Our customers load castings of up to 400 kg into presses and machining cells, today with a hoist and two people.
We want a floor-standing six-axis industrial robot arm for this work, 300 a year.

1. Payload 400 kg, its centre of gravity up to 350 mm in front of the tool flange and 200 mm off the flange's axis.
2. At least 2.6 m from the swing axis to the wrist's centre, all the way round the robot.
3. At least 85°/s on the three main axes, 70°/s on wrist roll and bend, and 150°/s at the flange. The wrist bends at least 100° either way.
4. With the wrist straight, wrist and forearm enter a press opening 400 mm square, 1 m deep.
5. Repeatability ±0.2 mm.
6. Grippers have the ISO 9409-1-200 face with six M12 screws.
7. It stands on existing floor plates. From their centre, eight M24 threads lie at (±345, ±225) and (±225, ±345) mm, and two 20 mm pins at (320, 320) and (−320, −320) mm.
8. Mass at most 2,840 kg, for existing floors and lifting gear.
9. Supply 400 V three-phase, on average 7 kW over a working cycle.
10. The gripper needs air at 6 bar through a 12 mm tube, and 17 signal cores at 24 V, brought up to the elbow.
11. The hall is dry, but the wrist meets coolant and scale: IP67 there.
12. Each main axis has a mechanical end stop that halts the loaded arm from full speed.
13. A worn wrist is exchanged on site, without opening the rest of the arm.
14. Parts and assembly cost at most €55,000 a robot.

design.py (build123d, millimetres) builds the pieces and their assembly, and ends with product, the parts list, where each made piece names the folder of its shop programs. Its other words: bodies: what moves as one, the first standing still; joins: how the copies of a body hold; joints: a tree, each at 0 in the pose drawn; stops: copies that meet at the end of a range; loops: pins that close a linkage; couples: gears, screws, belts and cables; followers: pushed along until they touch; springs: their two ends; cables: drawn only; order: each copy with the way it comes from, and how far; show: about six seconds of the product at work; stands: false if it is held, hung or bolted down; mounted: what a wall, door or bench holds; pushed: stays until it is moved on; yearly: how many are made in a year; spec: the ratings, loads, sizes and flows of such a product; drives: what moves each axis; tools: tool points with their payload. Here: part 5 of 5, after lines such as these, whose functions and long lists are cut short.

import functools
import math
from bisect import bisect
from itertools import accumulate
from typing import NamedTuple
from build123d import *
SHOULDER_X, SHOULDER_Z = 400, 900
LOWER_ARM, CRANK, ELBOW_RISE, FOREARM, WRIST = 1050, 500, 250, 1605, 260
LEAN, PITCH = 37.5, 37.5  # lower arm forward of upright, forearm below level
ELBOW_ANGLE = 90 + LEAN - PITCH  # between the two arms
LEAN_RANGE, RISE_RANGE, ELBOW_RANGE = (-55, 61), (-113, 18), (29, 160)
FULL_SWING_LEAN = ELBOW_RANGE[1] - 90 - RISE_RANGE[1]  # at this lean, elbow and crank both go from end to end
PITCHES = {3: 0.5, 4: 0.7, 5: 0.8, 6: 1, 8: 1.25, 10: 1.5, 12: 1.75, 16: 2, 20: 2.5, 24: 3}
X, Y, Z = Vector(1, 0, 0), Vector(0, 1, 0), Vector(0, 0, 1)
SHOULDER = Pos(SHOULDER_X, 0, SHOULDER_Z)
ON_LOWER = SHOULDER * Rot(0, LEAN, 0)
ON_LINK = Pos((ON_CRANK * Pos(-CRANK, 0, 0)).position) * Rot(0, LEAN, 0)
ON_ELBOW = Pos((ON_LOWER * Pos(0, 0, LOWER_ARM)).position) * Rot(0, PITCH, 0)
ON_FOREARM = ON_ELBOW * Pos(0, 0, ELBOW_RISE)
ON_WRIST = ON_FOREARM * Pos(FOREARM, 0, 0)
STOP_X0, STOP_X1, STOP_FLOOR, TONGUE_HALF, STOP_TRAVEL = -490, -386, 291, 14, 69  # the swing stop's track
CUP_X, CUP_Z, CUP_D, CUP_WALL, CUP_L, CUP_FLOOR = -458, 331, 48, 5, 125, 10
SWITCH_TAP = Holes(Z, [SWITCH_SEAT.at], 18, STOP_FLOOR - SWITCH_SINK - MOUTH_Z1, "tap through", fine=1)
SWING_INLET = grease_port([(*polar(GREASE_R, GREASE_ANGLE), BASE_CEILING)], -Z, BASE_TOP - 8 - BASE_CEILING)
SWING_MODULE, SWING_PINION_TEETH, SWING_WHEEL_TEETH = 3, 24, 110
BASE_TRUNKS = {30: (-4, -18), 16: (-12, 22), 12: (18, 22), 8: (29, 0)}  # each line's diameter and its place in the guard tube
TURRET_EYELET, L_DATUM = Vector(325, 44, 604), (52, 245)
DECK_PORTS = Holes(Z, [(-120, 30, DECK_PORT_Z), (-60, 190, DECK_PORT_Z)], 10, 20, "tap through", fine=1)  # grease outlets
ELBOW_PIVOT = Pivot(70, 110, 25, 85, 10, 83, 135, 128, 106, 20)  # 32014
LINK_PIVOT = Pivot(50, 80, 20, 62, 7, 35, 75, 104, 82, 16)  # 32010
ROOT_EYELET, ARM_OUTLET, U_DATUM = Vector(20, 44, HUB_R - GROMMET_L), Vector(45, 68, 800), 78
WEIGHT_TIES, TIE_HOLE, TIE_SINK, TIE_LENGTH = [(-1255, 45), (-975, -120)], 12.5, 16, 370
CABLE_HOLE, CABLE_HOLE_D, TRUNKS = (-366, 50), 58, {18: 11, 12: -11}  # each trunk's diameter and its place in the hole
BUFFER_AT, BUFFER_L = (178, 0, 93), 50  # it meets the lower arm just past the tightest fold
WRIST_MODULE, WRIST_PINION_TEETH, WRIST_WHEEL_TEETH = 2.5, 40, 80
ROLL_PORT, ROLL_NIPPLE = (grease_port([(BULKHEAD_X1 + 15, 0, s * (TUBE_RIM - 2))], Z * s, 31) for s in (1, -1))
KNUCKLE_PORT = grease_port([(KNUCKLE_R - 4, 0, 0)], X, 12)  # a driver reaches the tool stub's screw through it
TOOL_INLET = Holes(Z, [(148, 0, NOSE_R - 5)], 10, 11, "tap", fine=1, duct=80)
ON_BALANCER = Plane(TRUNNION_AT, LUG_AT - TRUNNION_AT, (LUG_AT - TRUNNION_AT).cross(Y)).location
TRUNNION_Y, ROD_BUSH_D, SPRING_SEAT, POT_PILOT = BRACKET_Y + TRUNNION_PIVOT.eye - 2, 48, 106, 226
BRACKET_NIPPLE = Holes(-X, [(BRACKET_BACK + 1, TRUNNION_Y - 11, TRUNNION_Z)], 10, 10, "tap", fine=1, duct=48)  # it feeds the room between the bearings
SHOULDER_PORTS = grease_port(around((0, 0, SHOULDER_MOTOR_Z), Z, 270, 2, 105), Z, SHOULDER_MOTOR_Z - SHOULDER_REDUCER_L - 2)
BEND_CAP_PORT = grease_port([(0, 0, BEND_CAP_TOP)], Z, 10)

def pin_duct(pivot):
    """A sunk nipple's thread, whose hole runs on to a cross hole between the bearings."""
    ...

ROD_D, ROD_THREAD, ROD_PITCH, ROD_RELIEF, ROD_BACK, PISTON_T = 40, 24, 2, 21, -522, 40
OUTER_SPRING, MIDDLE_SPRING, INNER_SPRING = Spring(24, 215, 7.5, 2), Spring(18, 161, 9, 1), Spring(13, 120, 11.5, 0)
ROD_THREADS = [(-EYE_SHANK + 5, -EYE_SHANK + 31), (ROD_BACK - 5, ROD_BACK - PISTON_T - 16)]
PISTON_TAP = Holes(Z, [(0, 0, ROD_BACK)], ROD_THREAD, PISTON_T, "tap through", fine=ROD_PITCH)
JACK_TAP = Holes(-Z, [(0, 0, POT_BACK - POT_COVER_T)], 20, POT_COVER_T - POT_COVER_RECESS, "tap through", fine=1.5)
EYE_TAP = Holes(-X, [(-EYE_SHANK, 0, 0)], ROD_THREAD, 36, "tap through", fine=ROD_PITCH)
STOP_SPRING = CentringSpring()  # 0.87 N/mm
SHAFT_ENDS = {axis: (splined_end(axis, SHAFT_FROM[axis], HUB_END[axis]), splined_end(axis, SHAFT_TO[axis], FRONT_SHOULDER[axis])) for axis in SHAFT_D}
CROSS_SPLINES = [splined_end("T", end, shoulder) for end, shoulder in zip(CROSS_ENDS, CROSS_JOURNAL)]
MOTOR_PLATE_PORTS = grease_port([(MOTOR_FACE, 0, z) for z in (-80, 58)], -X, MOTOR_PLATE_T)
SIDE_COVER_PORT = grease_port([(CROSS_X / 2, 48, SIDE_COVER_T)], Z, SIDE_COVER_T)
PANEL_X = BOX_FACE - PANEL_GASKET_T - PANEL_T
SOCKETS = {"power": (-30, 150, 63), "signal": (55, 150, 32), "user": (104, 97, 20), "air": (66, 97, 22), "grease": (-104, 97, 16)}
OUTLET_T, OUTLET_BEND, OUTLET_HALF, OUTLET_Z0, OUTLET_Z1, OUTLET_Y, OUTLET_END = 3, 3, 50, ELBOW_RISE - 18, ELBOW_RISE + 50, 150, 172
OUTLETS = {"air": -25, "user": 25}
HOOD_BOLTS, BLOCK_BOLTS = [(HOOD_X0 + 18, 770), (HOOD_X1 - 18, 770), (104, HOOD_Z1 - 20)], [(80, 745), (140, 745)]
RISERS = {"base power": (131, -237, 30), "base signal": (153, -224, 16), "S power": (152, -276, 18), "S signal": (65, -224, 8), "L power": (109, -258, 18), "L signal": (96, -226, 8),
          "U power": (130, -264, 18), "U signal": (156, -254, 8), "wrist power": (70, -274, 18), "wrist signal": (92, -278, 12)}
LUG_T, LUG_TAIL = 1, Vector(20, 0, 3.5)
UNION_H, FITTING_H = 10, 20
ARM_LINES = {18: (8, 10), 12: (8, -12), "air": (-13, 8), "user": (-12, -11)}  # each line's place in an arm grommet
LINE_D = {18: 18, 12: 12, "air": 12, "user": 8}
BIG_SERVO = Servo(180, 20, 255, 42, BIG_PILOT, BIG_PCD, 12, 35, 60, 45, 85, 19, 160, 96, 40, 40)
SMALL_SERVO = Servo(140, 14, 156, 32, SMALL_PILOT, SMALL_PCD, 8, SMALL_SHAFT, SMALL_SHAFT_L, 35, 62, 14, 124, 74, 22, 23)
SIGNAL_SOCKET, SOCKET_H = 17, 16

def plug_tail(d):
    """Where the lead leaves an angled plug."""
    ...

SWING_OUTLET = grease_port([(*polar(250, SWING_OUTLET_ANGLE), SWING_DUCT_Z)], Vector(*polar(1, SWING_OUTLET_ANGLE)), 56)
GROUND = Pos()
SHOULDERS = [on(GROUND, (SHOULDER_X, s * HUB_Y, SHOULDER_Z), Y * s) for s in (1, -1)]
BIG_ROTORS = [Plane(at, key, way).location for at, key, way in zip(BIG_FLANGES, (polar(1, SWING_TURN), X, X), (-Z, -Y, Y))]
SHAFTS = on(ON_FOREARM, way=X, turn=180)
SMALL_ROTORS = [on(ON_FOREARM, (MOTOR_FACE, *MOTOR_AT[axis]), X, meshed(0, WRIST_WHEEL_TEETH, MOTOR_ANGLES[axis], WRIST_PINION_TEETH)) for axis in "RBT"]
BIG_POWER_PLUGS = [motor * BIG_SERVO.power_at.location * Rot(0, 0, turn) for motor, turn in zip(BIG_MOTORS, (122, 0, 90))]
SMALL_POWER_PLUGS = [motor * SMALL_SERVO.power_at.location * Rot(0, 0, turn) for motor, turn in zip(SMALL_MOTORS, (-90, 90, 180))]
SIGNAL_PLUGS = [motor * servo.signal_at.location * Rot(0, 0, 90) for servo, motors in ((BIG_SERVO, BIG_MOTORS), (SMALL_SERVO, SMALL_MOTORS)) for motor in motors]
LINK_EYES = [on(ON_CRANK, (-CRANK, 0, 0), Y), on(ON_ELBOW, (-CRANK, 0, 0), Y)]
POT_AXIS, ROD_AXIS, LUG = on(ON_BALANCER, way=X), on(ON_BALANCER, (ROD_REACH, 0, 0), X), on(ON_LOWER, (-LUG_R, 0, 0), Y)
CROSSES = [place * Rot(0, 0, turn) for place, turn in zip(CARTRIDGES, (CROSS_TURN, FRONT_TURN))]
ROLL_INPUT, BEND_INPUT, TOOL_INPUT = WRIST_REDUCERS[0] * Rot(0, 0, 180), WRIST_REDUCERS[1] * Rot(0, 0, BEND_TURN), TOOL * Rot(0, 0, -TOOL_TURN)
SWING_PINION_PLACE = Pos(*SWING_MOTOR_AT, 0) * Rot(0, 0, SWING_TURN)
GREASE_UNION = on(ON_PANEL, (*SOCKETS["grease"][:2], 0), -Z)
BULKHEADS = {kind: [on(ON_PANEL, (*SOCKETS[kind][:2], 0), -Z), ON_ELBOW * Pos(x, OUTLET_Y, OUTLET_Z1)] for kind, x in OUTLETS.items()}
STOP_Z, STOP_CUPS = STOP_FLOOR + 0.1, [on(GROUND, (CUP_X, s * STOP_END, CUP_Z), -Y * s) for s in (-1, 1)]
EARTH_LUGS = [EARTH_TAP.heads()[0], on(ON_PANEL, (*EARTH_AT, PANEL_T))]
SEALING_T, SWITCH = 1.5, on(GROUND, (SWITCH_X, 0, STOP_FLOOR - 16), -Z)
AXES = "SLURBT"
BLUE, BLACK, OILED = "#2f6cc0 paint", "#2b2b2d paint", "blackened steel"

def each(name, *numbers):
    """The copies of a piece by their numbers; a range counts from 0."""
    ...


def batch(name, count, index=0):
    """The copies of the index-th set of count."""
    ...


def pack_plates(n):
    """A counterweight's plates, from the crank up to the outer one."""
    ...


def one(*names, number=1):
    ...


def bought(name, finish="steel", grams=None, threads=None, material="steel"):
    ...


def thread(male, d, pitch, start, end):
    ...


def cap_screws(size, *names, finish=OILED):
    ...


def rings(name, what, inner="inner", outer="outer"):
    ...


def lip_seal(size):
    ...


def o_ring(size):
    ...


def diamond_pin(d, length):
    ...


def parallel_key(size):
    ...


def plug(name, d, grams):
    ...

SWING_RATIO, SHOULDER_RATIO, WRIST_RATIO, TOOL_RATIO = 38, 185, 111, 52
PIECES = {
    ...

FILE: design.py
    **rings("Roll wheel bearing", "ball bearing 6015 C3, 75 x 115 x 20"), **rings("Bend wheel bearing", "sealed ball bearing 6011-2RS C3, 55 x 90 x 18"), **rings("Tool wheel bearing", "sealed ball bearing 6007-2RS C3, 35 x 62 x 14"),
    **rings("Quill rear bearing", "sealed ball bearing 61911-2RS C3, 55 x 80 x 13"), **rings("Quill front bearing", "ball bearing 6008 C3, 40 x 68 x 15"), **rings("Fork bearing", "ball bearing 61818 C3, 90 x 115 x 13"),
    **rings("Link bearing", "tapered roller bearing 32010, 50 x 80 x 20", "cone", "cup"), **rings("Elbow bearing", "tapered roller bearing 32014, 70 x 110 x 25", "cone", "cup"),
    **rings("Trunnion bearing", "tapered roller bearing 32020, 100 x 150 x 32", "cone", "cup"),
    "Link shim": bought("shim ring DIN 988 40 x 50 x 2"), "Pivot shim": bought("shim ring DIN 988 56 x 70 x 2"), "Wheel shim": bought("shim ring DIN 988 50 x 62 x 1"),
    "Trunnion shim": bought("shim ring DIN 988 80 x 100 x 2"), "Large mitre shim": bought("shim ring DIN 988 40 x 50 x 1"), "Small mitre shim": bought("shim ring DIN 988 20 x 28 x 1"),
    "Stub shim": bought("shim ring DIN 988 20 x 28 x 1"), "Quill shim": bought("bearing shim ring 70 x 80 x 1.9"),
    "Mitre washer": bought("hardened clamping washer DIN 6340, 8.4 x 23 x 4"),
    "Sealing washer": bought("bonded sealing washer 10.7 x 16 x 1.5", "zinc steel"), "Pinion end cap": bought("sealing end cap 42 x 7 NBR", "black rubber", material="rubber NBR"),
    "Rod bush": bought("self-lubricating bronze bush with graphite plugs, 40 x 48 x 80", "bronze", material="bronze"),
    "Rod wiper": bought("metal-cased rod wiper 40 x 48 x 7 NBR", "black rubber", material="rubber NBR"),
    "Guard tube seal": lip_seal("100 x 120 x 12"), "Link seal": lip_seal("62 x 80 x 7"), "Elbow seal": lip_seal("85 x 110 x 10"), "Trunnion seal": lip_seal("120 x 150 x 12"), "Gear case seal": lip_seal("75 x 100 x 10"),
    "Bulkhead seal": lip_seal("75 x 100 x 10"), "Fork seal": lip_seal("90 x 110 x 12"),
    "Swing case O-ring": o_ring("337.5x4"), "Large motor O-ring": o_ring("110x2.5"), "Small motor O-ring": o_ring("106x2.5"), "Shoulder O-ring": o_ring("305x3"),
    "Wrist O-ring": o_ring("219x3"), "Tool O-ring": o_ring("175x3"),
    "Large motor key": parallel_key("10 x 8 x 40"), "Small motor key": parallel_key("8 x 7 x 32"), "Quill key": parallel_key("8 x 7 x 22"), "Bend input key": parallel_key("8 x 7 x 22"),
    "Forearm dowel": {"bought": "ISO2338 12x24"}, "Carrier dowel": {"bought": "ISO2338 12x24"}, "Flange dowel": diamond_pin(10, 20),
    "Forearm diamond pin": diamond_pin(12, 24), "Carrier diamond pin": diamond_pin(12, 24), "Counterweight diamond pin": diamond_pin(16, 40),
    "Bracket diamond pin": diamond_pin(20, 50), "Motor plate diamond pin": diamond_pin(8, 20),
    "Tie rod": {"bought": f"ROD M12x{TIE_LENGTH}"}, "Tie nut": {"bought": "ISO4032 M12"},
    "Counterweight dowel": {"bought": "ISO2338 16x40"}, "Bracket dowel": {"bought": "ISO2338 20x50"}, "Motor plate dowel": {"bought": "ISO2338 8x20"}, "Standoff": {"bought": "STANDOFF M3x8"},
    "Large power plug": plug("keyed angle plug M40, 8 poles, 70 A", BIG_SERVO.socket, 420), "Small power plug": plug("keyed angle plug M23, 8 poles, 30 A", SMALL_SERVO.socket, 130),
    "Encoder plug": plug("keyed angle plug M17, 9 poles", SIGNAL_SOCKET, 55),
    **{f"{kind} socket": bought(name, "#8d9094 metal", grams, [thread(True, SOCKETS[kind.lower()][2], 1.5, (0, 0, 0), (0, 0, -16))], "aluminium")
       for kind, name, grams in (("Power", "keyed panel socket, 36 poles, 70 A, 600 V", 420), ("Signal", "keyed panel socket, 40 poles", 110), ("User", "keyed panel socket, 17 poles, 24 V 2.5 A", 40))},
    "Air union": bought("bulkhead push-in union for 12 tube, M22x1.5, 10 bar", "nickel", 60, [thread(True, SOCKETS["air"][2], 1.5, (0, 0, 0), (0, 0, -16))], "brass"),
    **{name: bought(f"jam nut M{d}x{pitch}", "nickel", threads=[thread(False, d, pitch, (0, 0, 0), (0, 0, h))])
       for name, d, pitch, h in (("Power socket nut", 63, 1.5, 7), ("Signal socket nut", 32, 1.5, 6), ("User socket nut", 20, 1.5, 5), ("Air union nut", 22, 1.5, 5),
                                 ("Grease union nut", 16, 1.5, 5), ("Switch nut", 18, 1, 4), ("Piston nut", ROD_THREAD, ROD_PITCH, 12))},
    "Grease union": bought("bulkhead union M16x1.5 for 8 grease tube, with an M10x1 thread for a nipple", "nickel", 35,
                           [thread(True, SOCKETS["grease"][2], 1.5, (0, 0, 0), (0, 0, -16)), thread(False, 10, 1, (0, 0, UNION_H), (0, 0, 0))], "brass"),
    "Grease fitting": bought("straight fitting M10x1 for 8 grease tube", "nickel", 20, [thread(True, 10, 1, (0, 0, 0), (0, 0, -8))], "brass"),
    "Overrun switch": bought("inductive safety switch M18, 24 V 15 mA", "nickel", 60, [thread(True, 18, 1, (0, 0, 16), (0, 0, -15))], "brass"),
    "Turret breakout block": bought("split loom breakout housing, 10 ways", "grey plastic", 250, material="PA6"),
    "Elbow breakout block": bought("split loom breakout housing, 8 ways", "grey plastic", 60, material="PA6"),
    "Trunk grommet": bought("split cable grommet 60, for cables of 18 and 12", "black rubber", 60, material="rubber NBR"),
    "Arm grommet": bought("split cable grommet 60, for lines of 18, 12, 12 and 8", "black rubber", 100, material="rubber NBR"),
    "Base grommet": bought("split cable grommet 86, for lines of 30, 16, 12 and 8", "black rubber", 160, material="rubber NBR"),
    "Cord grip": bought("split cable entry frame with 10 gripping inserts", "black plastic", 110, material="PA6"),
    "Earth lug": bought("ring terminal DIN 46234 6-10", "nickel", 3, material="copper"), "Earth nut": {"bought": "ISO4032 M6"},
    "Grease plug": bought("screw plug DIN 908 M10x1", "zinc steel", threads=[thread(True, 10, 1, (0, 0, 0), (0, 0, -8))]),
    "Jack plug": bought("screw plug DIN 908 M20x1.5", "zinc steel", threads=[thread(True, 20, 1.5, (0, 0, 0), (0, 0, -14))]),
    "Grease nipple": bought("grease nipple DIN 71412 A M10x1", "zinc steel", threads=[thread(True, 10, 1, (0, 0, 0), (0, 0, -5.5))]),
    "Eyebolt": bought("eyebolt DIN 580 M12", "#38356a paint", threads=[thread(True, 12, 1.75, (0, 0, 0), (0, 0, -20))]),
    **{f"{name} buffer": bought(f"urethane buffer {d} x {length} with M{stud} stud", "#2a2f55 plastic", grams, [thread(True, stud, PITCHES[stud], (0, 0, 0), (0, 0, -1.5 * stud))], "TPU")
       for name, d, length, stud, grams in (("Elbow", 40, BUFFER_L, 8, 70), ("Stretch", 40, 15, 8, 45), ("Arm", 50, 25, 10, 95), ("Crank", 50, 15, 10, 75))},
    **cap_screws("M3x6", "Board screw"), **cap_screws("M5x10", "Turret block screw", "Cord grip screw"), **cap_screws("M5x8", "Junction hood screw"), **cap_screws("M5x12", "Elbow block screw", "Elbow hood screw"),
    **cap_screws("M6x12", "Outlet bracket screw"), **cap_screws("M6x16", "Side cover screw", "Box screw"), **cap_screws("M6x25", "Front cartridge screw"), **cap_screws("M6x35", "Cartridge screw"),
    **cap_screws("M8x16", "Stand screw"), **cap_screws("M8x20", "End screw", "Mitre screw", "Link pin screw", "Elbow pin screw", "Switch plate screw"),
    **cap_screws("M8x25", "Swing wheel screw", "Pot cover screw", "Motor plate screw"), **cap_screws("M8x50", "Stop cup screw", "Draw bolt"), **cap_screws("M12x80", "Rod pin screw"),
    "Bush set screw": {"bought": "ISO4026 M5x6", "finish": OILED},
    **cap_screws("M6x12", "Earth screw", finish="zinc steel"), **cap_screws("M8x25", "Small motor screw", finish="zinc steel"), **cap_screws("M12x35", "Large motor screw", finish="zinc steel"),
    **cap_screws("M10x30", "Tool case screw", "Journal plate screw"), **cap_screws("M10x50", "Gear case screw"), **cap_screws("M12x30", "Flange screw"), **cap_screws("M12x110", "Wrist carrier screw"),
    **cap_screws("M12x45", "Forearm screw", finish=BLUE), **cap_screws("M12x50", "Roll case screw", finish=BLUE), **cap_screws("M12x60", "Bend cap screw", finish=BLUE), **cap_screws("M12x70", "Shoulder case screw", finish=BLUE),
    **cap_screws("M16x40", "Link cap screw", finish=BLUE), **cap_screws("M20x45", "Elbow cap screw", finish=BLUE),
    **cap_screws("M20x70", "Bracket screw"), **cap_screws("M16x120", "Swing case screw"), **cap_screws("M16x130", "Hub screw"),
    **cap_screws("M20x55", "Trunnion screw"), **cap_screws("M20x60", "Swing carrier screw"), **cap_screws("M20x280", "Counterweight screw"),
}
for piece, *taps in (("Base", SWITCH_TAP, SWING_INLET), ("Shoulder plate", SHOULDER_PORTS), ("Motor plate", MOTOR_PLATE_PORTS), ("Side cover", SIDE_COVER_PORT), ("Turret", DECK_PORTS), ("Bend cap", BEND_CAP_PORT),
                     ("Piston", PISTON_TAP), ("Rod eye", EYE_TAP), ("Pot cover", JACK_TAP), ("Forearm tube", ROLL_PORT, ROLL_NIPPLE), ("Balancer bracket", BRACKET_NIPPLE),
                     ("Link pin", pin_duct(LINK_PIVOT)[0]), ("Elbow pin", pin_duct(ELBOW_PIVOT)[0]), ("Wrist body", KNUCKLE_PORT), ("Bend housing", TOOL_INLET)):
    PIECES[piece]["threads"] = [listed for holes in taps for listed in holes.threads()]
PIECES["Balancer rod"]["threads"] = [thread(True, ROD_THREAD, ROD_PITCH, (0, 0, a), (0, 0, b)) for a, b in ROD_THREADS]


def motor_case(size, n):
    return [*one(*(f"{size} motor {part}" for part in ("frame", "stator", "seal", "brake", "encoder", "cap")), number=n), *batch(f"{size} motor bearing", 2, n - 1)]


def motor_fittings(size, n, encoder):
    return [*motor_case(size, n), *one(f"{size} motor O-ring", f"{size} power plug", number=n), *batch(f"{size} motor screw", 4, n - 1), f"Encoder plug-{encoder}"]


def reducer_case(size, n=1):
    return [*one(f"{size} reducer case", f"{size} reducer seal", number=n), *batch(f"{size} main bearing", 2, n - 1)]


def dowel_pair(name, n=1):
    return one(f"{name} dowel", f"{name} diamond pin", number=n)


def link_pivot(n):
    return [*one("Link pin", "Link shim", "Link cap", "Link cap screw", "Grease nipple", number=n), *batch("Link bearing cone", 2, n - 1), *batch("Link pin screw", 4, n - 1)]


def cross(n):
    return [*one("Cross shaft", "Cross spacer", "Small mitre shim", "Mitre washer", "Mitre screw", number=n), f"Small mitre gear-{n + 1}", *one("End washer", "End screw", number=n + 3), *batch("Cross bearing inner", 2, n - 1)]


def cartridge(n):
    return [f"{CARTRIDGE_NAMES[n]}-1", *batch(f"{CARTRIDGE_NAMES[n]} screw", 4), *batch("Cross bearing outer", 2, n - 1)]


CARTRIDGE_NAMES, BULKHEAD_PARTS = {1: "Cartridge", 2: "Front cartridge"}, ("User socket", "Air union", "User socket nut", "Air union nut")
PINIONS = ["Roll pinion-1", "Bend pinion-1", "Tool pinion-1"]
BODIES = {
    "base": ["Base-1"],
    "swing stop": ["Swing stop-1"],
    "turret": [*one("Turret", "Swing case O-ring", "Pinion bearing outer", "Pinion end cap", "Sleeve bearing outer", "Guard tube seal", "Junction stand", "Turret breakout block", "Cord grip", "Junction hood", "Balancer bracket"),
               *batch("Arm buffer", 2), *batch("Crank buffer", 2), "Arm grommet-1", "Grease nipple-4",
               *reducer_case("Swing"), *batch("Swing case screw", 16), *batch("Stand screw", 2), *batch("Turret block screw", 2), *batch("Cord grip screw", 2), *batch("Junction hood screw", 3),
               *[copy for n in (1, 2, 3) for copy in motor_fittings("Large", n, n)], *reducer_case("Shoulder", 1), *reducer_case("Shoulder", 2), *batch("Shoulder O-ring", 2), *batch("Shoulder plate", 2),
               *batch("Shoulder case screw", 32), *each("Grease plug", range(6), 12), *batch("Bracket screw", 6), *dowel_pair("Bracket"), *batch("Trunnion bearing cup", 2), *batch("Trunnion seal", 2)],
    "swing sleeve": [*one("Swing reducer input sleeve", "Swing wheel", "Sleeve bearing inner"), *batch("Swing wheel screw", 8)],
    "S rotor": one("Large motor rotor", "Large motor key", "Swing pinion", "Pinion bearing inner"),
    "L rotor": [*one("Large motor rotor", "Large motor key", number=2), *one("Shoulder reducer input gear", "Draw bolt")],
    "U rotor": [*one("Large motor rotor", "Large motor key", number=3), *one("Shoulder reducer input gear", "Draw bolt", number=2)],
    "lower arm": [*one("Lower arm", "Shoulder reducer carrier", "Crank bearing outer", "Rod pin", "Rod pin screw", "Eye bearing inner"), *each("Arm grommet", 2, 3), *batch("Hub screw", 12), *batch("Elbow bearing cup", 2), *batch("Elbow seal", 2)],
    "crank": [*one("Crank", "Crank bearing inner", "Journal plate", "Near counterweight", "Far counterweight"), "Shoulder reducer carrier-2", *batch("Hub screw", 12, 1), *batch("Counterweight screw", 4), *dowel_pair("Counterweight"), *dowel_pair("Counterweight", 2),
              *pack_plates(0), *pack_plates(1), *batch("Tie rod", 4), *batch("Tie nut", 4),
              *batch("Journal plate screw", 6), *link_pivot(1)],
    "rear link": ["Rear link-1", *batch("Link bearing cup", 4), *batch("Link seal", 4)],
    "balancer pot": [*one("Balancer pot", "Pot cover", "Jack plug", "Rod bush", "Rod wiper", "Balancer spring", "Middle spring", "Inner spring", "Trunnion shim", "Trunnion cap", "Trunnion screw"),
                     *batch("Pot cover screw", 8), *batch("Trunnion bearing cone", 2)],
    "balancer rod": one("Balancer rod", "Piston", "Piston nut", "Rod eye", "Eye bearing outer"),
    "forearm": [*one("Elbow housing", "Elbow pin", "Elbow cap", "Elbow cap screw", "Elbow buffer", "Trunk grommet", "Elbow breakout block", "Elbow hood", "Gear case", "Gear case seal", "Roll wheel bearing outer", "Motor plate",
                     "Forearm tube", "Bulkhead seal", "Wrist O-ring", "Pivot shim", "Wheel shim", "Stretch buffer", "Outlet bracket"), *one(*BULKHEAD_PARTS, number=2), *batch("Outlet bracket screw", 2), *dowel_pair("Forearm"),
                "Tool wheel bearing outer-2", *each("Grease plug", 7, 8, 11), *each("Grease nipple", 3, 5), *link_pivot(2), *batch("Elbow bearing cone", 2), *batch("Elbow pin screw", 4), *batch("Eyebolt", 2),
                *batch("Elbow block screw", 2), *batch("Elbow hood screw", 3), *batch("Sealing washer", 8), *batch("Gear case screw", 8), *batch("Motor plate screw", 7), *dowel_pair("Motor plate"), *batch("Forearm screw", 8),
                *[copy for n in (1, 2, 3) for copy in motor_fittings("Small", n, n + 3)], *reducer_case("Wrist", 1), *batch("Roll case screw", 12)],
    **{f"{axis} rotor": [*one("Small motor rotor", "Small motor key", "Pinion rim", "End washer", "End screw", number=n), pinion] for n, (axis, pinion) in enumerate(zip("RBT", PINIONS), 1)},
    "R shaft": [*one("Roll wheel", "Wheel rim", "Roll wheel bearing inner", "Bend wheel bearing outer", "Roll tube", "Outer bush", "Roll reducer input sleeve"), "Bush set screw-2"],
    "B shaft": [*one("Bend wheel", "Bend wheel bearing inner", "Tool wheel bearing outer", "Bend tube", "Steady bush", "Bush set screw"), "Wheel rim-2"],
    "T shaft": [*one("Tool wheel", "Tool shaft"), "Wheel rim-3", *batch("Tool wheel bearing inner", 2)],
    "B quill": [*one("Bend quill", "Quill rear bearing inner", "Quill front bearing inner", "Nose bearing", "Tail bearing", "Large mitre gear", "Large mitre shim", "Quill key"), *batch("Thrust bearing cage", 2)],
    "T stub": [*one("Tool stub", "Stub shim", "Small mitre gear"), *batch("Thrust bearing washer", 2), *one("Mitre washer", "Mitre screw", number=3)],
    "wrist": [*one("Wrist body", "Quill rear bearing outer", "Quill shim", "Quill front bearing outer", "Fork bearing inner", "Roll sleeve seal"), "Grease plug-13", *batch("Wrist reducer carrier", 2),
              *dowel_pair("Carrier"), *dowel_pair("Carrier", 2), *batch("Wrist carrier screw", 24), *cartridge(1)],
    "B input": [*one("Bend reducer input shaft", "Bend input key"), *one("Large mitre gear", "Large mitre shim", number=2)],
    "rear cross shaft": cross(1),
    "rear cross gear": ["Cross gear-1"],
    "bend housing": [*one("Bend housing", "Bend cap", "Fork seal", "Fork bearing outer", "Side gasket", "Side cover", "Tool O-ring"), "Wrist O-ring-2", *each("Grease plug", 9, 10, 14), *reducer_case("Wrist", 2), *reducer_case("Tool"),
                     *batch("Bend cap screw", 12), *batch("Side cover screw", 8), *batch("Tool case screw", 12), *cartridge(2)],
    "front cross shaft": [*cross(2), "Cross gear-2"],
    "T input": ["Tool reducer input shaft-1", "Small mitre gear-4", "Small mitre shim-3"],
    "flange": [*one("Tool reducer carrier", "Tool flange"), "Grease plug-15", *batch("Flange screw", 9), "Flange dowel-1"],
}


def point(place, x=0, y=0, z=0):
    return [round(v, 3) for v in (place * Pos(x, y, z)).position]


def toward(place, way):
    return [round(v, 6) for v in (place * Pos(way)).position - place.position]


def hinge(name, carrier, body, place, way=Z, **more):
    return {"name": name, "type": "hinge", "on": carrier, "moves": body, "at": point(place), "axis": toward(place, way), **more}


def others(axis):
    return {name: 0 for name in AXES if name != axis}


def pose(seconds, *angles):
    return {"move": dict(zip(AXES, angles)), "seconds": seconds}


def pinned(first, second, place, seat=None):
    return {"between": [first, second], "at": point(place, *seat.grip) if seat else point(place), "axis": toward(place, Z)}


def geared(follows, drive, ratio, *between, **more):
    return {"follows": follows, "drive": drive, "ratio": ratio, "between": list(between), **more}


def drive(joint, size, n, rated, peak, speed, **more):
    return {"joint": joint, "by": one(f"{size} motor stator", f"{size} motor rotor", number=n), "rated": rated, "peak": peak, "speed": speed, "brake": True, **more}


def put(pieces, way=None, travel=0, **more):
    return {"put": [pieces] if isinstance(pieces, str) else pieces, **({"from": list(way), "travel": travel} if way is not None else {}), **more}


def group(name, way, travel, *steps):
    return [{"group": name, "steps": list(steps)}, put(f"@{name}", way, travel)]


def stretched(piece):
    return {"put": [piece], "in_place": "opened"}


def motor_steps(size, n, rotor, *more, hub=None):
    """A motor with its O-ring, key and pinion goes on as one. A rim is shrunk onto its hub on the bench first, so that no force passes the motor's bearings."""
    shaft, back = toward(rotor, Z), toward(rotor, -Z)
    pinion = group(f"pinion {n}", shaft, 110, put(hub), put(f"Pinion rim-{n}", shaft, 50)) if hub else []
    return [*group(f"{size} motor {n}", back, 330, put([*motor_case(size, n), f"{size} motor rotor-{n}"]), stretched(f"{size} motor O-ring-{n}"), put(f"{size} motor key-{n}", toward(rotor, X), 20),
                   *pinion, *[put(piece, shaft, 110) for piece in more]), put(batch(f"{size} motor screw", 4, n - 1), back, 60)]


def eye_steps(name, index=0):
    """The bearings and seals of one eye, from both sides."""
    return [step for n, way in ((2 * index + 1, Y), (2 * index + 2, -Y)) for step in (put(one(f"{name} bearing cone", f"{name} bearing cup", number=n), way, 60), put(f"{name} seal-{n}", way, 30))]


def pin_steps(name, shim, n):
    return [put(f"{name} pin-{n}", Y, 270), put(batch(f"{name} pin screw", 4, n - 1), Y, 40), put(f"{shim} shim-{n}", -Y, 80), put(f"{name} cap-{n}", -Y, 80), put(f"{name} cap screw-{n}", -Y, 80),
            put(f"Grease nipple-{n + 2 * (name == 'Elbow')}", Y, 30)]


def both(name, n=1):
    return one(f"{name} inner", f"{name} outer", number=n)


def shoulder_steps(n, way):
    return [*group(f"shoulder reducer {n}", way, 200, put([*reducer_case("Shoulder", n), f"Shoulder reducer carrier-{n}"]), stretched(f"Shoulder O-ring-{n}")),
            put(batch("Hub screw", 12, n - 1), way, 200), put(f"Shoulder plate-{n}", way, 80), put(batch("Shoulder case screw", 16, n - 1), way, 100),
            *motor_steps("Large", n + 1, BIG_ROTORS[n], f"Shoulder reducer input gear-{n}", f"Draw bolt-{n}"), put(batch("Grease plug", 2, n - 1), way, 30)]


def cross_steps(n):
    return [*group(f"cross shaft {n}", SIDE, 130, put(f"Cross shaft-{n}"), put(f"Small mitre gear-{n + 1}", -Y, 30), put(f"Mitre washer-{n}", -Y, 20), put(f"Mitre screw-{n}", -Y, 30), put(f"Small mitre shim-{n}", SIDE, 90),
                   *group(f"cartridge {n}", SIDE, 90, put(f"{CARTRIDGE_NAMES[n]}-1"), put(both("Cross bearing", 2 * n - 1), -Y, 30), put(f"Cross spacer-{n}", SIDE, 60),
                          put(both("Cross bearing", 2 * n), SIDE, 30))),
            put(batch(f"{CARTRIDGE_NAMES[n]} screw", 4), SIDE, 80)]


def shaft_steps(n, wheel, shaft, travel, *more):
    """A wheel with its rim and bearings, bonded onto its shaft, goes into the forearm from behind."""
    return group(shaft.lower(), BEHIND, travel, put(f"{shaft}-1"), *more,
                 *group(wheel.lower(), BEHIND, 80, put(f"{wheel}-1"), put(f"Wheel rim-{n}", BEHIND, 50), put(both(f"{wheel} bearing"), AHEAD, 50)))


def into_neck(pieces, slide, lift=0):
    """Through the wrist body's open side, and back onto the quill or the tool stub."""
    return put(pieces, path=[*[[0, -lift, 0]] * bool(lift), toward(ON_WRIST, X * slide), [0, -130, 0]])


def bulkhead_steps(n):
    return [put(one(*BULKHEAD_PARTS[:2], number=n), toward(BULKHEADS["air"][n - 1], Z), 30), put(one(*BULKHEAD_PARTS[2:], number=n), toward(BULKHEADS["air"][n - 1], -Z), 30)]


AHEAD, BEHIND, ABOVE, BELOW = (toward(ON_FOREARM, way) for way in (X, -X, Z, -Z))
SIDE, ROD_WAY, ROD_BACKWARD = Y, toward(ON_BALANCER, X), toward(ON_BALANCER, -X)
# A seat that takes a ring whose partner is already tight is warmed first. The harness is drawn in before the grommets, cord grip, blocks, hoods and plate close on it
def weight_steps(n, side, way):
    """A pack is stacked on its outer plate and tied, then hung on the crank's dowels."""
    pack = group(f"{side.lower()} weight", way, 60, put(f"{side} counterweight-1"), put(batch("Tie rod", 2, n), -way, 40), *(put(plate, -way, 400) for plate in reversed(pack_plates(n))),
                 put(batch("Tie nut", 2, n), -way, 40))
    return [*pack, put(batch("Counterweight screw", 2, n), way, 450)]


ORDER = [
    put("Base-1"), put("Guard tube-1", Z, 60), put("Base grommet-1", -Z, 60), put("Grease fitting-1", -Z, 30),
    *group("turret", Z, 330, put("Turret-1"), put(both("Pinion bearing"), -Z, 40), put("Swing pinion-1", Z, 320), put("Pinion end cap-1", -Z, 20), put(each("Grease plug", 5, 6), Z, 20),
           put(["Arm buffer-1", *batch("Crank buffer", 2)], -X, 30), put("Arm buffer-2", path=[[16, 0, 0], [0, 0, 60]]), put("Arm grommet-1", Z, 50), put(dowel_pair("Bracket"), Y, 40),
           *group("swing reducer", -Z, 150, put([*reducer_case("Swing"), *one("Swing reducer carrier", "Swing reducer input sleeve", "Swing sleeve lower bearing")]), stretched("Swing case O-ring-1"),
                  put("Grease plug-12", SWING_OUTLET.way, 20), put("Swing wheel-1", Z, 70), put(batch("Swing wheel screw", 8), Z, 50), put(both("Sleeve bearing"), Z, 30)),
           put(batch("Swing case screw", 16), -Z, 140)),
    put(batch("Swing carrier screw", 12), -Z, 75), put("Guard tube seal-1", Z, 40), put("Junction stand-1", Z, 40), put(batch("Stand screw", 2), Z, 30), *motor_steps("Large", 1, BIG_ROTORS[0]),
    *group("arms", (-0.5, 0, 0.866), 700, put("Lower arm-1"), *eye_steps("Elbow"), put("Arm grommet-2", toward(ON_LOWER, -Z), 400), put("Arm grommet-3", Y, 50),
           *group("balancer", Y, 120, put("Balancer pot-1"), put("Rod bush-1", ROD_WAY, 100), put("Rod wiper-1", ROD_WAY, 20), put(one("Balancer spring", "Middle spring", "Inner spring"), ROD_BACKWARD, 520),
                  *group("rod", ROD_BACKWARD, 660, put("Balancer rod-1"), put("Piston-1", ROD_BACKWARD, 60), put("Piston nut-1", ROD_BACKWARD, 30)),
                  put("Pot cover-1", ROD_BACKWARD, 30), put(batch("Pot cover screw", 8), ROD_BACKWARD, 50), *group("rod eye", ROD_WAY, 40, put("Rod eye-1"), put(both("Eye bearing"), Y, 50))),
           put("Rod pin-1", Y, 130), put("Rod pin screw-1", Y, 110), *group("crank", -Y, 300, put("Crank-1"), put(dowel_pair("Counterweight"), -Y, 40), put(dowel_pair("Counterweight", 2), Y, 40), put(both("Crank bearing"), Y, 140),
                                                                     put("Journal plate-1", Y, 120), put(batch("Journal plate screw", 6), Y, 120))),
    *shoulder_steps(1, Y), *shoulder_steps(2, -Y),
    *group("bracket", Y, 130, put("Balancer bracket-1"), *eye_steps("Trunnion"), put("Grease nipple-4", -X, 20)), put(batch("Bracket screw", 6), Y, 100), put("Trunnion shim-1", Y, 30), put("Trunnion cap-1", Y, 30),
    put("Trunnion screw-1", Y, 70), put("Jack plug-1", ROD_BACKWARD, 30),

    *group("rear link", ABOVE, 220, put("Rear link-1"), *eye_steps("Link", 0), *eye_steps("Link", 1)), *pin_steps("Link", "Link", 1),
    *group("elbow housing", ABOVE, 250, put("Elbow housing-1"), put(dowel_pair("Forearm"), AHEAD, 20)),
    *pin_steps("Elbow", "Pivot", 1), *pin_steps("Link", "Link", 2), put(batch("Eyebolt", 2), ABOVE, 30), put(one("Elbow buffer", "Stretch buffer"), BELOW, 40),
    *group("gear case", BEHIND, 40, put("Gear case-1"), put("Gear case seal-1", BEHIND, 130), put(dowel_pair("Motor plate"), BEHIND, 30)),
    put(batch("Sealing washer", 8), BEHIND, 120), put(batch("Gear case screw", 8), BEHIND, 170),
    *group("forearm tube", AHEAD, 40, put("Forearm tube-1"), put("Bulkhead seal-1", AHEAD, 70), put("Grease plug-11", ABOVE, 20), put("Grease nipple-5", BELOW, 20)),
    *[put(batch("Forearm screw", 4, n), path=[toward(ON_FOREARM, X * 55), [0, side * 150, 0]]) for n, side in enumerate((-1, 1))],
    *shaft_steps(1, "Roll wheel", "Roll tube", 1750, put("Outer bush-1", AHEAD, 750), put("Bush set screw-2", -Y, 20)),
    *shaft_steps(2, "Bend wheel", "Bend tube", 1900, put("Steady bush-1", AHEAD, 950), put("Bush set screw-1", -Y, 20)),
    *shaft_steps(3, "Tool wheel", "Tool shaft", 1950),
    put(both("Tool wheel bearing", 2), BEHIND, 30), put("Wheel shim-1", BEHIND, 20), put("Motor plate-1", BEHIND, 40),
    put(batch("Motor plate screw", 7), BEHIND, 50), put(each("Grease plug", 7, 8), BEHIND, 30),
    *[step for n, pinion in enumerate(PINIONS, 1) for step in motor_steps("Small", n, SMALL_ROTORS[n - 1], f"End washer-{n}", f"End screw-{n}", hub=pinion)],
    *group("wrist", AHEAD, 260, put("Wrist body-1"),
           *group("quill", BEHIND, 240, put("Bend quill-1"), put(both("Quill rear bearing"), BEHIND, 30), put(both("Quill front bearing"), AHEAD, 60), put("Tail bearing-1", AHEAD, 90), put("Nose bearing-1", AHEAD, 30)),
           into_neck("Large mitre shim-1", 45), into_neck("Quill key-1", 50, 5), into_neck("Large mitre gear-1", 48),
           *group("tool stub", BEHIND, 280, put("Tool stub-1"), put("Stub shim-1", AHEAD, 180), put(one("Thrust bearing cage", "Thrust bearing washer", number=2), AHEAD, 180)),
           into_neck(one("Thrust bearing cage", "Thrust bearing washer"), 40), into_neck("Small mitre gear-1", 30), into_neck("Mitre washer-3", 15), into_neck("Mitre screw-3", 30),
           put("Grease plug-13", AHEAD, 20), put("Quill shim-1", BEHIND, 20), put(dowel_pair("Carrier"), BEHIND, 20),
           *group("roll reducer", BEHIND, 40, put([*reducer_case("Wrist", 1), *one("Wrist reducer carrier", "Roll reducer input sleeve", "Roll sleeve seal")]), stretched("Wrist O-ring-1")),
           put(batch("Wrist carrier screw", 12), BEHIND, 140)),
    put(batch("Roll case screw", 12), AHEAD, 60),
    put("Bend housing-1", AHEAD, 260), put(dowel_pair("Carrier", 2), -Y, 90),
    *group("bend reducer", -Y, 140, put([*reducer_case("Wrist", 2), "Wrist reducer carrier-2", "Bend reducer input shaft-1"]), stretched("Wrist O-ring-2"), put("Large mitre shim-2", Y, 50),
           put("Bend input key-1", toward(BEND_INPUT, X), 5), put("Large mitre gear-2", Y, 50)),
    put(batch("Wrist carrier screw", 12, 1), -Y, 140), put("Bend cap-1", -Y, 40), put(batch("Bend cap screw", 12), -Y, 100), put("Grease plug-10", -Y, 20),
    put("Fork seal-1", Y, 80), put(both("Fork bearing"), Y, 80), *cross_steps(1), *cross_steps(2),
    *[put(piece, Y, 50) for n in (1, 2) for piece in (f"Cross gear-{n}", f"End washer-{n + 3}", f"End screw-{n + 3}")],
    put("Side gasket-1", Y, 20), put("Side cover-1", Y, 20), put(batch("Side cover screw", 8), Y, 30), put("Grease plug-9", Y, 20),
    *group("tool reducer", AHEAD, 90, put([*reducer_case("Tool"), *one("Tool reducer carrier", "Tool reducer input shaft")]), stretched("Tool O-ring-1"), put("Small mitre shim-3", BEHIND, 40),
           put("Small mitre gear-4", BEHIND, 40)),
    put(batch("Tool case screw", 12), AHEAD, 50), *group("flange", AHEAD, 30, put("Tool flange-1"), put("Flange dowel-1", BEHIND, 20)), put(batch("Flange screw", 9), AHEAD, 60),
    put("Grease plug-14", ABOVE, 20), put("Grease plug-15", AHEAD, 50),
    *weight_steps(0, "Near", -Y), *weight_steps(1, "Far", Y),
    put("Turret breakout block-1", -Y, 30), put(batch("Turret block screw", 2), -Y, 30), put("Cord grip-1", -Y, 30), put(batch("Cord grip screw", 2), -Y, 90),
    put("Junction hood-1", -Y, 90), put(batch("Junction hood screw", 3), -Y, 100),
    put("Trunk grommet-1", Y, 30), put("Elbow breakout block-1", -Y, 30), put(batch("Elbow block screw", 2), -Y, 60), put("Elbow hood-1", -Y, 60), put(batch("Elbow hood screw", 3), -Y, 80),
    *[put(f"{name}-{n}", toward(place, Z), 20) for name, places in (("Large power plug", BIG_POWER_PLUGS), ("Small power plug", SMALL_POWER_PLUGS), ("Encoder plug", SIGNAL_PLUGS)) for n, place in enumerate(places, 1)],
    *group("outlets", Y, 30, put("Outlet bracket-1"), *bulkhead_steps(2)), put(batch("Outlet bracket screw", 2), Y, 30),
    put("Overrun switch-1", Z, 120), put("Switch nut-1", Z, 90),
    *group("stop", Z, 90, put("Swing stop-1"), *[put(f"{name}-{n}", way, 140) for name in ("Stop spring", "Stop cup") for n, way in ((1, -Y), (2, Y))]),
    put("Stop cup screw-1", -Y, 60), put("Stop cup screw-2", Y, 60), put("Switch plate-1", Z, 30), put(batch("Switch plate screw", 4), Z, 40),
    put("Earth lug-1", -X, 60), put("Earth screw-1", -X, 70), put("Connector gasket-1", -X, 20),
    *group("connector plate", -X, 40, put("Connector plate-1"), *bulkhead_steps(1), put(batch("Standoff", 4), -X, 20), put(one("Power socket", "Signal socket", "Grease union"), -X, 30),
           put(one("Power socket nut", "Signal socket nut", "Grease union nut"), X, 60), put("Grease nipple-6", -X, 20),
           put("Battery board-1", X, 50), put(batch("Board screw", 4), X, 50), put("Earth screw-2", -X, 20), put("Earth lug-2", X, 60), put("Earth nut-1", X, 60)),
    put(batch("Box screw", 8), -X, 30),
]
PRESSED_IN = {
    "Base-1": ["Guard tube-1"], "Guard tube-1": ["Base grommet-1"], "Connector plate-1": batch("Standoff", 4),
    "Turret-1": [*one("Pinion bearing outer", "Pinion end cap", "Guard tube seal", "Arm grommet"), *dowel_pair("Bracket")], "Swing pinion-1": ["Pinion bearing inner-1"], "Swing reducer input sleeve-1": ["Sleeve bearing inner-1"],
    "Lower arm-1": [*each("Arm grommet", 2, 3), *batch("Elbow bearing cup", 2), *batch("Elbow seal", 2)], "Crank-1": ["Crank bearing inner-1", *dowel_pair("Counterweight"), *dowel_pair("Counterweight", 2)],
    "Rear link-1": [*batch("Link bearing cup", 4), *batch("Link seal", 4)], "Balancer bracket-1": [*batch("Trunnion bearing cup", 2), *batch("Trunnion seal", 2)],
    "Balancer pot-1": one("Rod bush", "Rod wiper"), "Forearm tube-1": ["Bulkhead seal-1"], "Tool flange-1": ["Flange dowel-1"],
    "Elbow housing-1": ["Trunk grommet-1", *dowel_pair("Forearm")], "Gear case-1": ["Gear case seal-1", *dowel_pair("Motor plate")],
    "Roll wheel-1": one("Roll wheel bearing inner", "Wheel rim"), "Bend wheel-1": ["Bend wheel bearing inner-1", "Wheel rim-2"], "Tool wheel-1": [*batch("Tool wheel bearing inner", 2), "Wheel rim-3"],
    **{pinion: [f"Pinion rim-{n}"] for n, pinion in enumerate(PINIONS, 1)},
    "Bend quill-1": one("Quill rear bearing inner", "Quill front bearing inner", "Nose bearing", "Tail bearing"), "Wrist body-1": [*dowel_pair("Carrier"), *dowel_pair("Carrier", 2)],
    "Bend housing-1": one("Fork seal", "Fork bearing outer"), "Cartridge-1": batch("Cross bearing outer", 2), "Front cartridge-1": batch("Cross bearing outer", 2, 1),
}
# With retaining compound, which also fills the play of every spline that needn't slide, the rear cross gear's too. Splines and keys carry the torque.
BONDED = {"Roll tube-1": "Roll wheel-1", "Bend tube-1": "Bend wheel-1", "Tool shaft-1": "Tool wheel-1", "Large mitre gear-1": "Bend quill-1", "Large mitre gear-2": "Bend reducer input shaft-1",
          "Small mitre gear-1": "Tool stub-1", "Small mitre gear-2": "Cross shaft-1", "Small mitre gear-3": "Cross shaft-2", "Cross gear-2": "Cross shaft-2", "Small mitre gear-4": "Tool reducer input shaft-1",
          "Roll wheel bearing outer-1": "Gear case-1", "Bend wheel bearing outer-1": "Roll wheel-1", "Tool wheel bearing outer-1": "Bend wheel-1"}

# ---------------------------------------------------------------- harness
PALE, DARK, BEND_RADIUS = "#d9dade rubber", "black rubber", 3.4  # diameters
HUB_LOOP = 100  # it lays 480 or more between two grommets that stand 429 apart at most
BLOCK_FOOT, BLOCK_BACK = BLOCK_BOLTS[0][1] - 48, CABLE_HOLE[0] - 36
SOCKET_TAIL, POWER_Y, EARTH, HOSE = PANEL_X + 16, SOCKETS["power"][0], "#b5c22e rubber", "#3f7fd0 rubber"


def run(body, place, *corners):
    return [(body, Vector(point(place, *corner))) for corner in corners]


def from_plug(body, place, d, straight):
    return run(body, place, plug_tail(d), plug_tail(d) + X * straight)


def to_block(riser, z):
    """Up through the cord grip into the turret's breakout block."""
    x, y, _ = RISERS[riser]
    return run("turret", GROUND, (x, y, z), (x, y, BLOCK_FOOT))


def cable(d, finish, *runs_):
    """Straight runs from corner to corner, and an even bend at each."""
    corners = [corner for part in runs_ for corner in part]
    ways = [(b - a).normalized() for (_, a), (_, b) in zip(corners, corners[1:])]
    through = [(*corners[0], ways[0])]
    for (body, at), before, after in zip(corners[1:], ways, ways[1:]):
        leg = BEND_RADIUS * d * math.tan(math.radians(before.get_angle(after)) / 2)
        through += [(body, at - before * leg, before), (body, at + after * leg, after)]
    return {"d": d, "finish": finish, "through": [[body, [round(v, 1) for v in at], [round(v, 4) for v in way]] for body, at, way in [*through, (*corners[-1], ways[-1])]]}


def up_the_arm(line, low, outside):
    """Through the turret's grommet, in a free loop that bows out along the shoulder's axis, and through both of the lower arm's grommets."""
    u, v = ARM_LINES[line]
    root, outlet, (x, y, _) = ROOT_EYELET + (u, v, 0), ARM_OUTLET + (u, 0, -v), TURRET_EYELET + (u, v, 0)
    return [*run("turret", GROUND, (x, y, low), (x, y, 700), (SHOULDER_X - 45 + u, y, SHOULDER_Z - 130), (SHOULDER_X + u, y + HUB_LOOP + v / 2, SHOULDER_Z)),
            *run("lower arm", ON_LOWER, (root.X, root.Y, 115), (root.X, root.Y, 330), (outlet.X, v - 8, 640), (outlet.X, v - 8, outlet.Z), (outlet.X, outside, outlet.Z))]


def wrist_trunk(d, over, *start):
    """Through the cheek's window, the lower arm and the elbow's tail. over and beside keep the two trunks apart."""
    beside, outside = TRUNKS[d], 165 + ARM_LINES[d][1]
    return cable(d, PALE, to_block(*start)[::-1], run("turret", GROUND, (195, -410, 580 + over), (328, -410, 580 + over), (328, -200, 538 + over)), up_the_arm(d, 532 + over, outside),
                 run("lower arm", ON_LOWER, (beside, outside, LOWER_ARM + beside)),
                 run("forearm", ON_ELBOW, (CABLE_HOLE[0], outside, CABLE_HOLE[1] + beside), (CABLE_HOLE[0], -LINK_PIVOT.fork - 22, CABLE_HOLE[1] + beside)))


def tool_line(kind, finish, outside, z, *corners):
    """From the base's plate to the outlet on the elbow housing. corners: its way under the base at height z, as (x, y)."""
    d, (y, inlet, _), x = LINE_D[kind], SOCKETS[kind], OUTLETS[kind]
    return cable(d, finish, run("base", GROUND, (SOCKET_TAIL, y, inlet), (-400, y, inlet), *((*corner, z) for corner in (*corners, BASE_TRUNKS[d]))), run("turret", GROUND, (*BASE_TRUNKS[d], 515)),
                 up_the_arm(kind, 515, outside), run("lower arm", ON_LOWER, (x / 2, outside, LOWER_ARM)), run("forearm", ON_ELBOW, (x, outside, 110), (x, OUTLET_Y, 210), (x, OUTLET_Y, OUTLET_Z1 - 16)))


def wrist_lead(d, plug, size, straight, y, z, *corners):
    return cable(d, DARK, from_plug("forearm", plug, size, straight), run("forearm", ON_ELBOW, *corners[:-1], (corners[-1], y, z), (BLOCK_BACK, y, z)))


# The controller stands in a cabinet of its own, with the six servo drivers, the brake outputs and the stop circuit; the cables end at the base's two sockets.
# Rails from the cabinet: 400 V three-phase from each driver (S, L, U 21 A rated and 60 A peak, on 70 A contacts; R, B, T 10 A and 30 A, on 30 A contacts), 24 V 1.5 A for each brake,
# 5 V 0.2 A for each encoder, 24 V 15 mA for the overrun switch. 3.6 V 0.3 mA from the battery board keeps the encoders' turn counts while the cabinet is off.
# The cabinet has the breaker and fuses, and each driver trips on overload. The stop button and the motors' thermal protectors open its two contactors, which cut the drivers and let all brakes close.
# So does the overrun switch: it sees the swing stop's foot all through S's range, and loses it only from 181 degrees on, either way. The robot works inside a fence, whose gate is in the same circuit
# The loom is one piece from the base's sockets to the motors' plugs. Its cores run unbroken through both breakout blocks, where the trunks only branch.
# Motors, brakes and earth: power socket, 30 trunk, turret block; from there an 18 lead each to S, L and U, and the 18 wrist trunk to the elbow block with a 12 lead each to R, B and T.
# Encoders: signal socket, 16 trunk, turret block; from there an 8 lead each to S, L and U, and the 12 wrist trunk to the elbow block with an 8 lead each to R, B and T.
# Overrun switch: 5 lead inside the tower to the signal socket. Battery board: 4 lead to the signal socket. Earth: a 5 lead each from the power socket to bare metal on the base and its plate.
# For the gripper: a 12 air tube (6 bar) and an 8 lead of 17 cores (24 V 2.5 A) from the base's plate to the outlets on the elbow housing
# For S's reducer: an 8 grease tube from the nipple on the base's plate to the fitting under the reducer
CABLES = [
    cable(30, DARK, run("base", GROUND, (SOCKET_TAIL, POWER_Y, 150), (-460, POWER_Y, 150), (-145, -18, 20), (*BASE_TRUNKS[30], 20)), run("turret", GROUND, (*BASE_TRUNKS[30], 528)), to_block("base power", 528)),
    cable(16, DARK, run("base", GROUND, (SOCKET_TAIL, 55, 150), (-460, 55, 150), (-170, 30, 30), (*BASE_TRUNKS[16], 30)), run("turret", GROUND, (*BASE_TRUNKS[16], 560)), to_block("base signal", 560)),
    cable(18, PALE, from_plug("turret", BIG_POWER_PLUGS[0], BIG_SERVO.socket, 220), to_block("S power", 534)),
    cable(8, DARK, from_plug("turret", SIGNAL_PLUGS[0], SIGNAL_SOCKET, 130), run("turret", GROUND, (-166, -284, 585), (56, -292, 585)), to_block("S signal", 585)),
    cable(18, PALE, from_plug("turret", BIG_POWER_PLUGS[1], BIG_SERVO.socket, 330), run("turret", GROUND, (92, 450, 466), (92, 0, 466)), to_block("L power", 470)),
    cable(8, DARK, from_plug("turret", SIGNAL_PLUGS[1], SIGNAL_SOCKET, 170), run("turret", GROUND, (200, 540, 560), (76, 450, 488), (76, 300, 488), (92, 150, 488), (92, 0, 488), (103, -150, 490), (103, -228, 492)), to_block("L signal", 540)),
    cable(18, DARK, from_plug("turret", BIG_POWER_PLUGS[2], BIG_SERVO.socket, 75), run("turret", GROUND, (340, -450, 520), (190, -390, 500)), to_block("U power", 500)),
    cable(8, PALE, from_plug("turret", SIGNAL_PLUGS[2], SIGNAL_SOCKET, 90), run("turret", GROUND, (270, -420, 690), (240, -370, 620)), to_block("U signal", 615)),
    wrist_trunk(18, 0, "wrist power", 570), wrist_trunk(12, 24, "wrist signal", 600),
    tool_line("air", HOSE, 212, 62, (-230, 84), (18, 110)), tool_line("user", DARK, 196, 80, (-300, 104), (110, 135)),
    wrist_lead(12, SMALL_POWER_PLUGS[0], SMALL_SERVO.socket, 55, -104, 35, (-723, -20, 35), -600),
    wrist_lead(12, SMALL_POWER_PLUGS[1], SMALL_SERVO.socket, 25, -104, 65, -500),
    wrist_lead(12, SMALL_POWER_PLUGS[2], SMALL_SERVO.socket, 120, -104, 50, -630),
    wrist_lead(8, SIGNAL_PLUGS[3], SIGNAL_SOCKET, 250, -116, 50, (-690, -20, 70), -670),
    wrist_lead(8, SIGNAL_PLUGS[4], SIGNAL_SOCKET, 60, -117, 65, -670),
    wrist_lead(8, SIGNAL_PLUGS[5], SIGNAL_SOCKET, 110, -116, 35, (-690, 0, 15), -690),
    cable(5, PALE, run("base", SWITCH, (0, 0, 22), (0, 0, 55)), run("base", GROUND, (-470, 55, 175), (-495, 55, 162), (SOCKET_TAIL, 55, 162))),
    cable(8, "white plastic", run("base", GREASE_UNION, (0, 0, -16), (0, 0, -130)), run("base", GROUND, (-320, -100, 60)), run("base", SWING_INLET.heads()[0], (0, 0, 50), (0, 0, FITTING_H))),
    cable(4, DARK, run("base", GROUND, (-518, 55, 222), (-490, 55, 222), (-490, 66, 154), (SOCKET_TAIL, 66, 154))),
    cable(5, EARTH, run("base", EARTH_LUGS[0], LUG_TAIL, LUG_TAIL + X * 25), run("base", GROUND, (-490, 38, 116), (-476, -10, 132), (SOCKET_TAIL, -10, 132))),
    cable(5, EARTH, run("base", EARTH_LUGS[1], LUG_TAIL, LUG_TAIL + X * 25), run("base", GROUND, (-484, -30, 84), (-484, -48, 130), (SOCKET_TAIL, -48, 130))),
]

product = {
    "name": "Six-axis parallel-link handling robot, 400 kg",
    "yearly": 300,
    "pieces": PIECES,
    "bodies": BODIES,
    "joins": [[piece, seat, "press"] for seat, pieces in PRESSED_IN.items() for piece in pieces] + [[piece, seat, "glue"] for piece, seat in BONDED.items()],
    "joints": [
        hinge("S", "base", "turret", GROUND, range=[-180, 180]),
        hinge("L", "turret", "lower arm", SHOULDER, Y, range=[end - LEAN for end in LEAN_RANGE], after={"crank": PITCH}),
        # U is the elbow. Its motor stands on the turret and reaches it past L, by the crank and the link: the crank turns by U less L, from 113 below level to 18 above.
        hinge("U", "lower arm", "forearm", ON_ELBOW, -Y, range=[end - ELBOW_ANGLE for end in ELBOW_RANGE], after={"L": FULL_SWING_LEAN - LEAN}),
        hinge("crank", "turret", "crank", SHOULDER, -Y, range=[end + PITCH for end in RISE_RANGE], after={"L": FULL_SWING_LEAN - LEAN}),
        hinge("link", "crank", "rear link", ON_LINK, Y),
        hinge("R", "forearm", "wrist", ON_WRIST, X, range=[-360, 360], after=others("R")),
        hinge("B", "wrist", "bend housing", ON_WRIST, -Y, range=[-115, 115], after=others("B")),
        hinge("T", "bend housing", "flange", ON_WRIST, X, range=[-360, 360], after=others("T")),
        hinge("trunnion", "turret", "balancer pot", ON_BALANCER, Y),
        {"name": "rod", "type": "slide", "on": "balancer pot", "moves": "balancer rod", "at": point(ON_BALANCER), "axis": ROD_WAY, "range": [-79, 85]},
        {"name": "swing stop", "type": "slide", "on": "base", "moves": "swing stop", "at": [CUP_X, 0, CUP_Z], "axis": [0, 1, 0], "range": [-STOP_TRAVEL, STOP_TRAVEL]},
        hinge("swing sleeve", "turret", "swing sleeve", GROUND),
        hinge("S motor", "turret", "S rotor", SWING_PINION_PLACE),
        hinge("L motor", "turret", "L rotor", SHOULDERS[0]),
        hinge("U motor", "turret", "U rotor", SHOULDERS[1]),
        *[hinge(f"{axis} motor", "forearm", f"{axis} rotor", place) for axis, place in zip("RBT", SMALL_ROTORS)],
        *[hinge(name, "forearm", name, SHAFTS) for name in ("R shaft", "B shaft", "T shaft")],
        *[hinge(name, "wrist", name, SHAFTS) for name in ("B quill", "T stub")],
        hinge("B input", "bend housing", "B input", BEND_INPUT),
        hinge("rear cross shaft", "wrist", "rear cross shaft", CROSSES[0]),
        hinge("rear cross gear", "bend housing", "rear cross gear", CROSSES[0]),
        hinge("front cross shaft", "bend housing", "front cross shaft", CROSSES[1]),
        hinge("T input", "bend housing", "T input", ON_WRIST, X),
    ],
    "stops": [{"joint": "swing stop", "at": s * STOP_TRAVEL, "between": ["Swing stop-1", f"Stop cup-{n}"]} for n, s in enumerate((-1, 1), 1)],
    "followers": [{"joint": "swing stop", "between": ["Swing stop-1", "Turret-1"], "pushed": True}],
    "loops": [
        pinned("rear link", "forearm", LINK_EYES[1]), pinned("balancer rod", "lower arm", LUG),
        # These three are splines, not pins. They carry the drives of B and T through the axes before them, so that R turns the motors of B and T too, and B that of T
        pinned("B shaft", "B quill", SHAFTS, SHAFT_ENDS["B"][1][1]), pinned("rear cross shaft", "rear cross gear", CROSSES[0], CROSS_SPLINES[1][1]), pinned("T shaft", "T stub", SHAFTS, SHAFT_ENDS["T"][1][1]),
    ],
    "couples": [
        geared("swing sleeve", "S", SWING_RATIO, "Swing reducer input sleeve-1", "Swing reducer carrier-1", unit=True),
        geared("S motor", "swing sleeve", -SWING_WHEEL_TEETH / SWING_PINION_TEETH, "Swing pinion-1", "Swing wheel-1"),
        *[geared(motor, output, SHOULDER_RATIO, *one("Shoulder reducer input gear", "Shoulder reducer carrier", number=n), unit=True) for n, motor, output in ((1, "L motor", "L"), (2, "U motor", "crank"))],
        geared("R shaft", "R", WRIST_RATIO, "Roll reducer input sleeve-1", "Wrist reducer carrier-1", unit=True),
        geared("B input", "B", -WRIST_RATIO, "Bend reducer input shaft-1", "Wrist reducer carrier-2", unit=True),
        geared("B quill", "B", 1 - WRIST_RATIO, "Large mitre gear-1", "Large mitre gear-2"),
        geared("T input", "T", TOOL_RATIO, "Tool reducer input shaft-1", "Tool reducer carrier-1", unit=True),
        geared("front cross shaft", "T input", -1, "Small mitre gear-3", "Small mitre gear-4"),
        geared("rear cross gear", "front cross shaft", -1, "Cross gear-1", "Cross gear-2"),
        geared("T stub", "rear cross shaft", 1, "Small mitre gear-1", "Small mitre gear-2"),
        *[geared(f"{axis} motor", f"{axis} shaft", -WRIST_WHEEL_TEETH / WRIST_PINION_TEETH, *one("Pinion rim", "Wheel rim", number=n)) for n, axis in enumerate("RBT", 1)],
    ],
    # With 400 kg, in every pose that the controller allows, L holds 4900 N m at most, helped by the balancer. U holds 3690 with the load at the flange, 5660 with it 505 mm beyond,
    # where it takes all of the wrist's rating, and 4690 the other way with the flange bare. U's torque goes through the crank into the turret, and not through L's drive.
    # The rest up to the peak is for speeding up.
    "drives": [
        drive("S", "Large", 1, 4900, 12250, 102), drive("L", "Large", 2, 5390, 13475, 97), drive("U", "Large", 3, 5390, 13475, 97, **{"with": "L"}),
        drive("R", "Small", 1, 3000, 7840, 80), drive("B", "Small", 2, 3000, 7840, 80, **{"with": "R"}), drive("T", "Small", 3, 1370, 3430, 172, **{"with": "B"}),  # T's motor turns with R too
    ],
    "springs": [*[{"copy": f"{name} spring-1", "from": ["balancer rod", point(ROD_AXIS, z=spring.seat)], "to": ["balancer pot", point(POT_AXIS, z=SPRING_SEAT)]}
                  for name, spring in (("Balancer", OUTER_SPRING), ("Middle", MIDDLE_SPRING), ("Inner", INNER_SPRING))],
                *[{"copy": f"Stop spring-{n}", "from": ["base", point(cup, z=CUP_FLOOR)], "to": ["swing stop", point(cup, z=CUP_FLOOR + STOP_SPRING.fitted)]} for n, cup in enumerate(STOP_CUPS, 1)]],
    "tools": [{"on": "Tool flange-1", "at": point(ON_WRIST, WRIST), "payload_kg": 400}],
    "cables": CABLES,
    "order": ORDER,
    "show": [pose(1.2, -35, 15, 15, 0, -52.5, 0), pose(1.2, -35, -25, 10, 0, -87.5, 0), pose(1.6, 70, -25, 10, 90, -87.5, 180), pose(1.3, 70, 10, 40, 0, 30, -90), pose(1.2, 0, 0, 0, 0, 0, 0)],
    "stands": False,
    "mounted": ["Base-1"],  # by eight M24 bolts and two dowels in the user's floor plate
    "spec": {"grams": 2840000, "volts": 400, "watts": 7000, "mates": [["Tool flange-1", "PCD 200"]]},
}
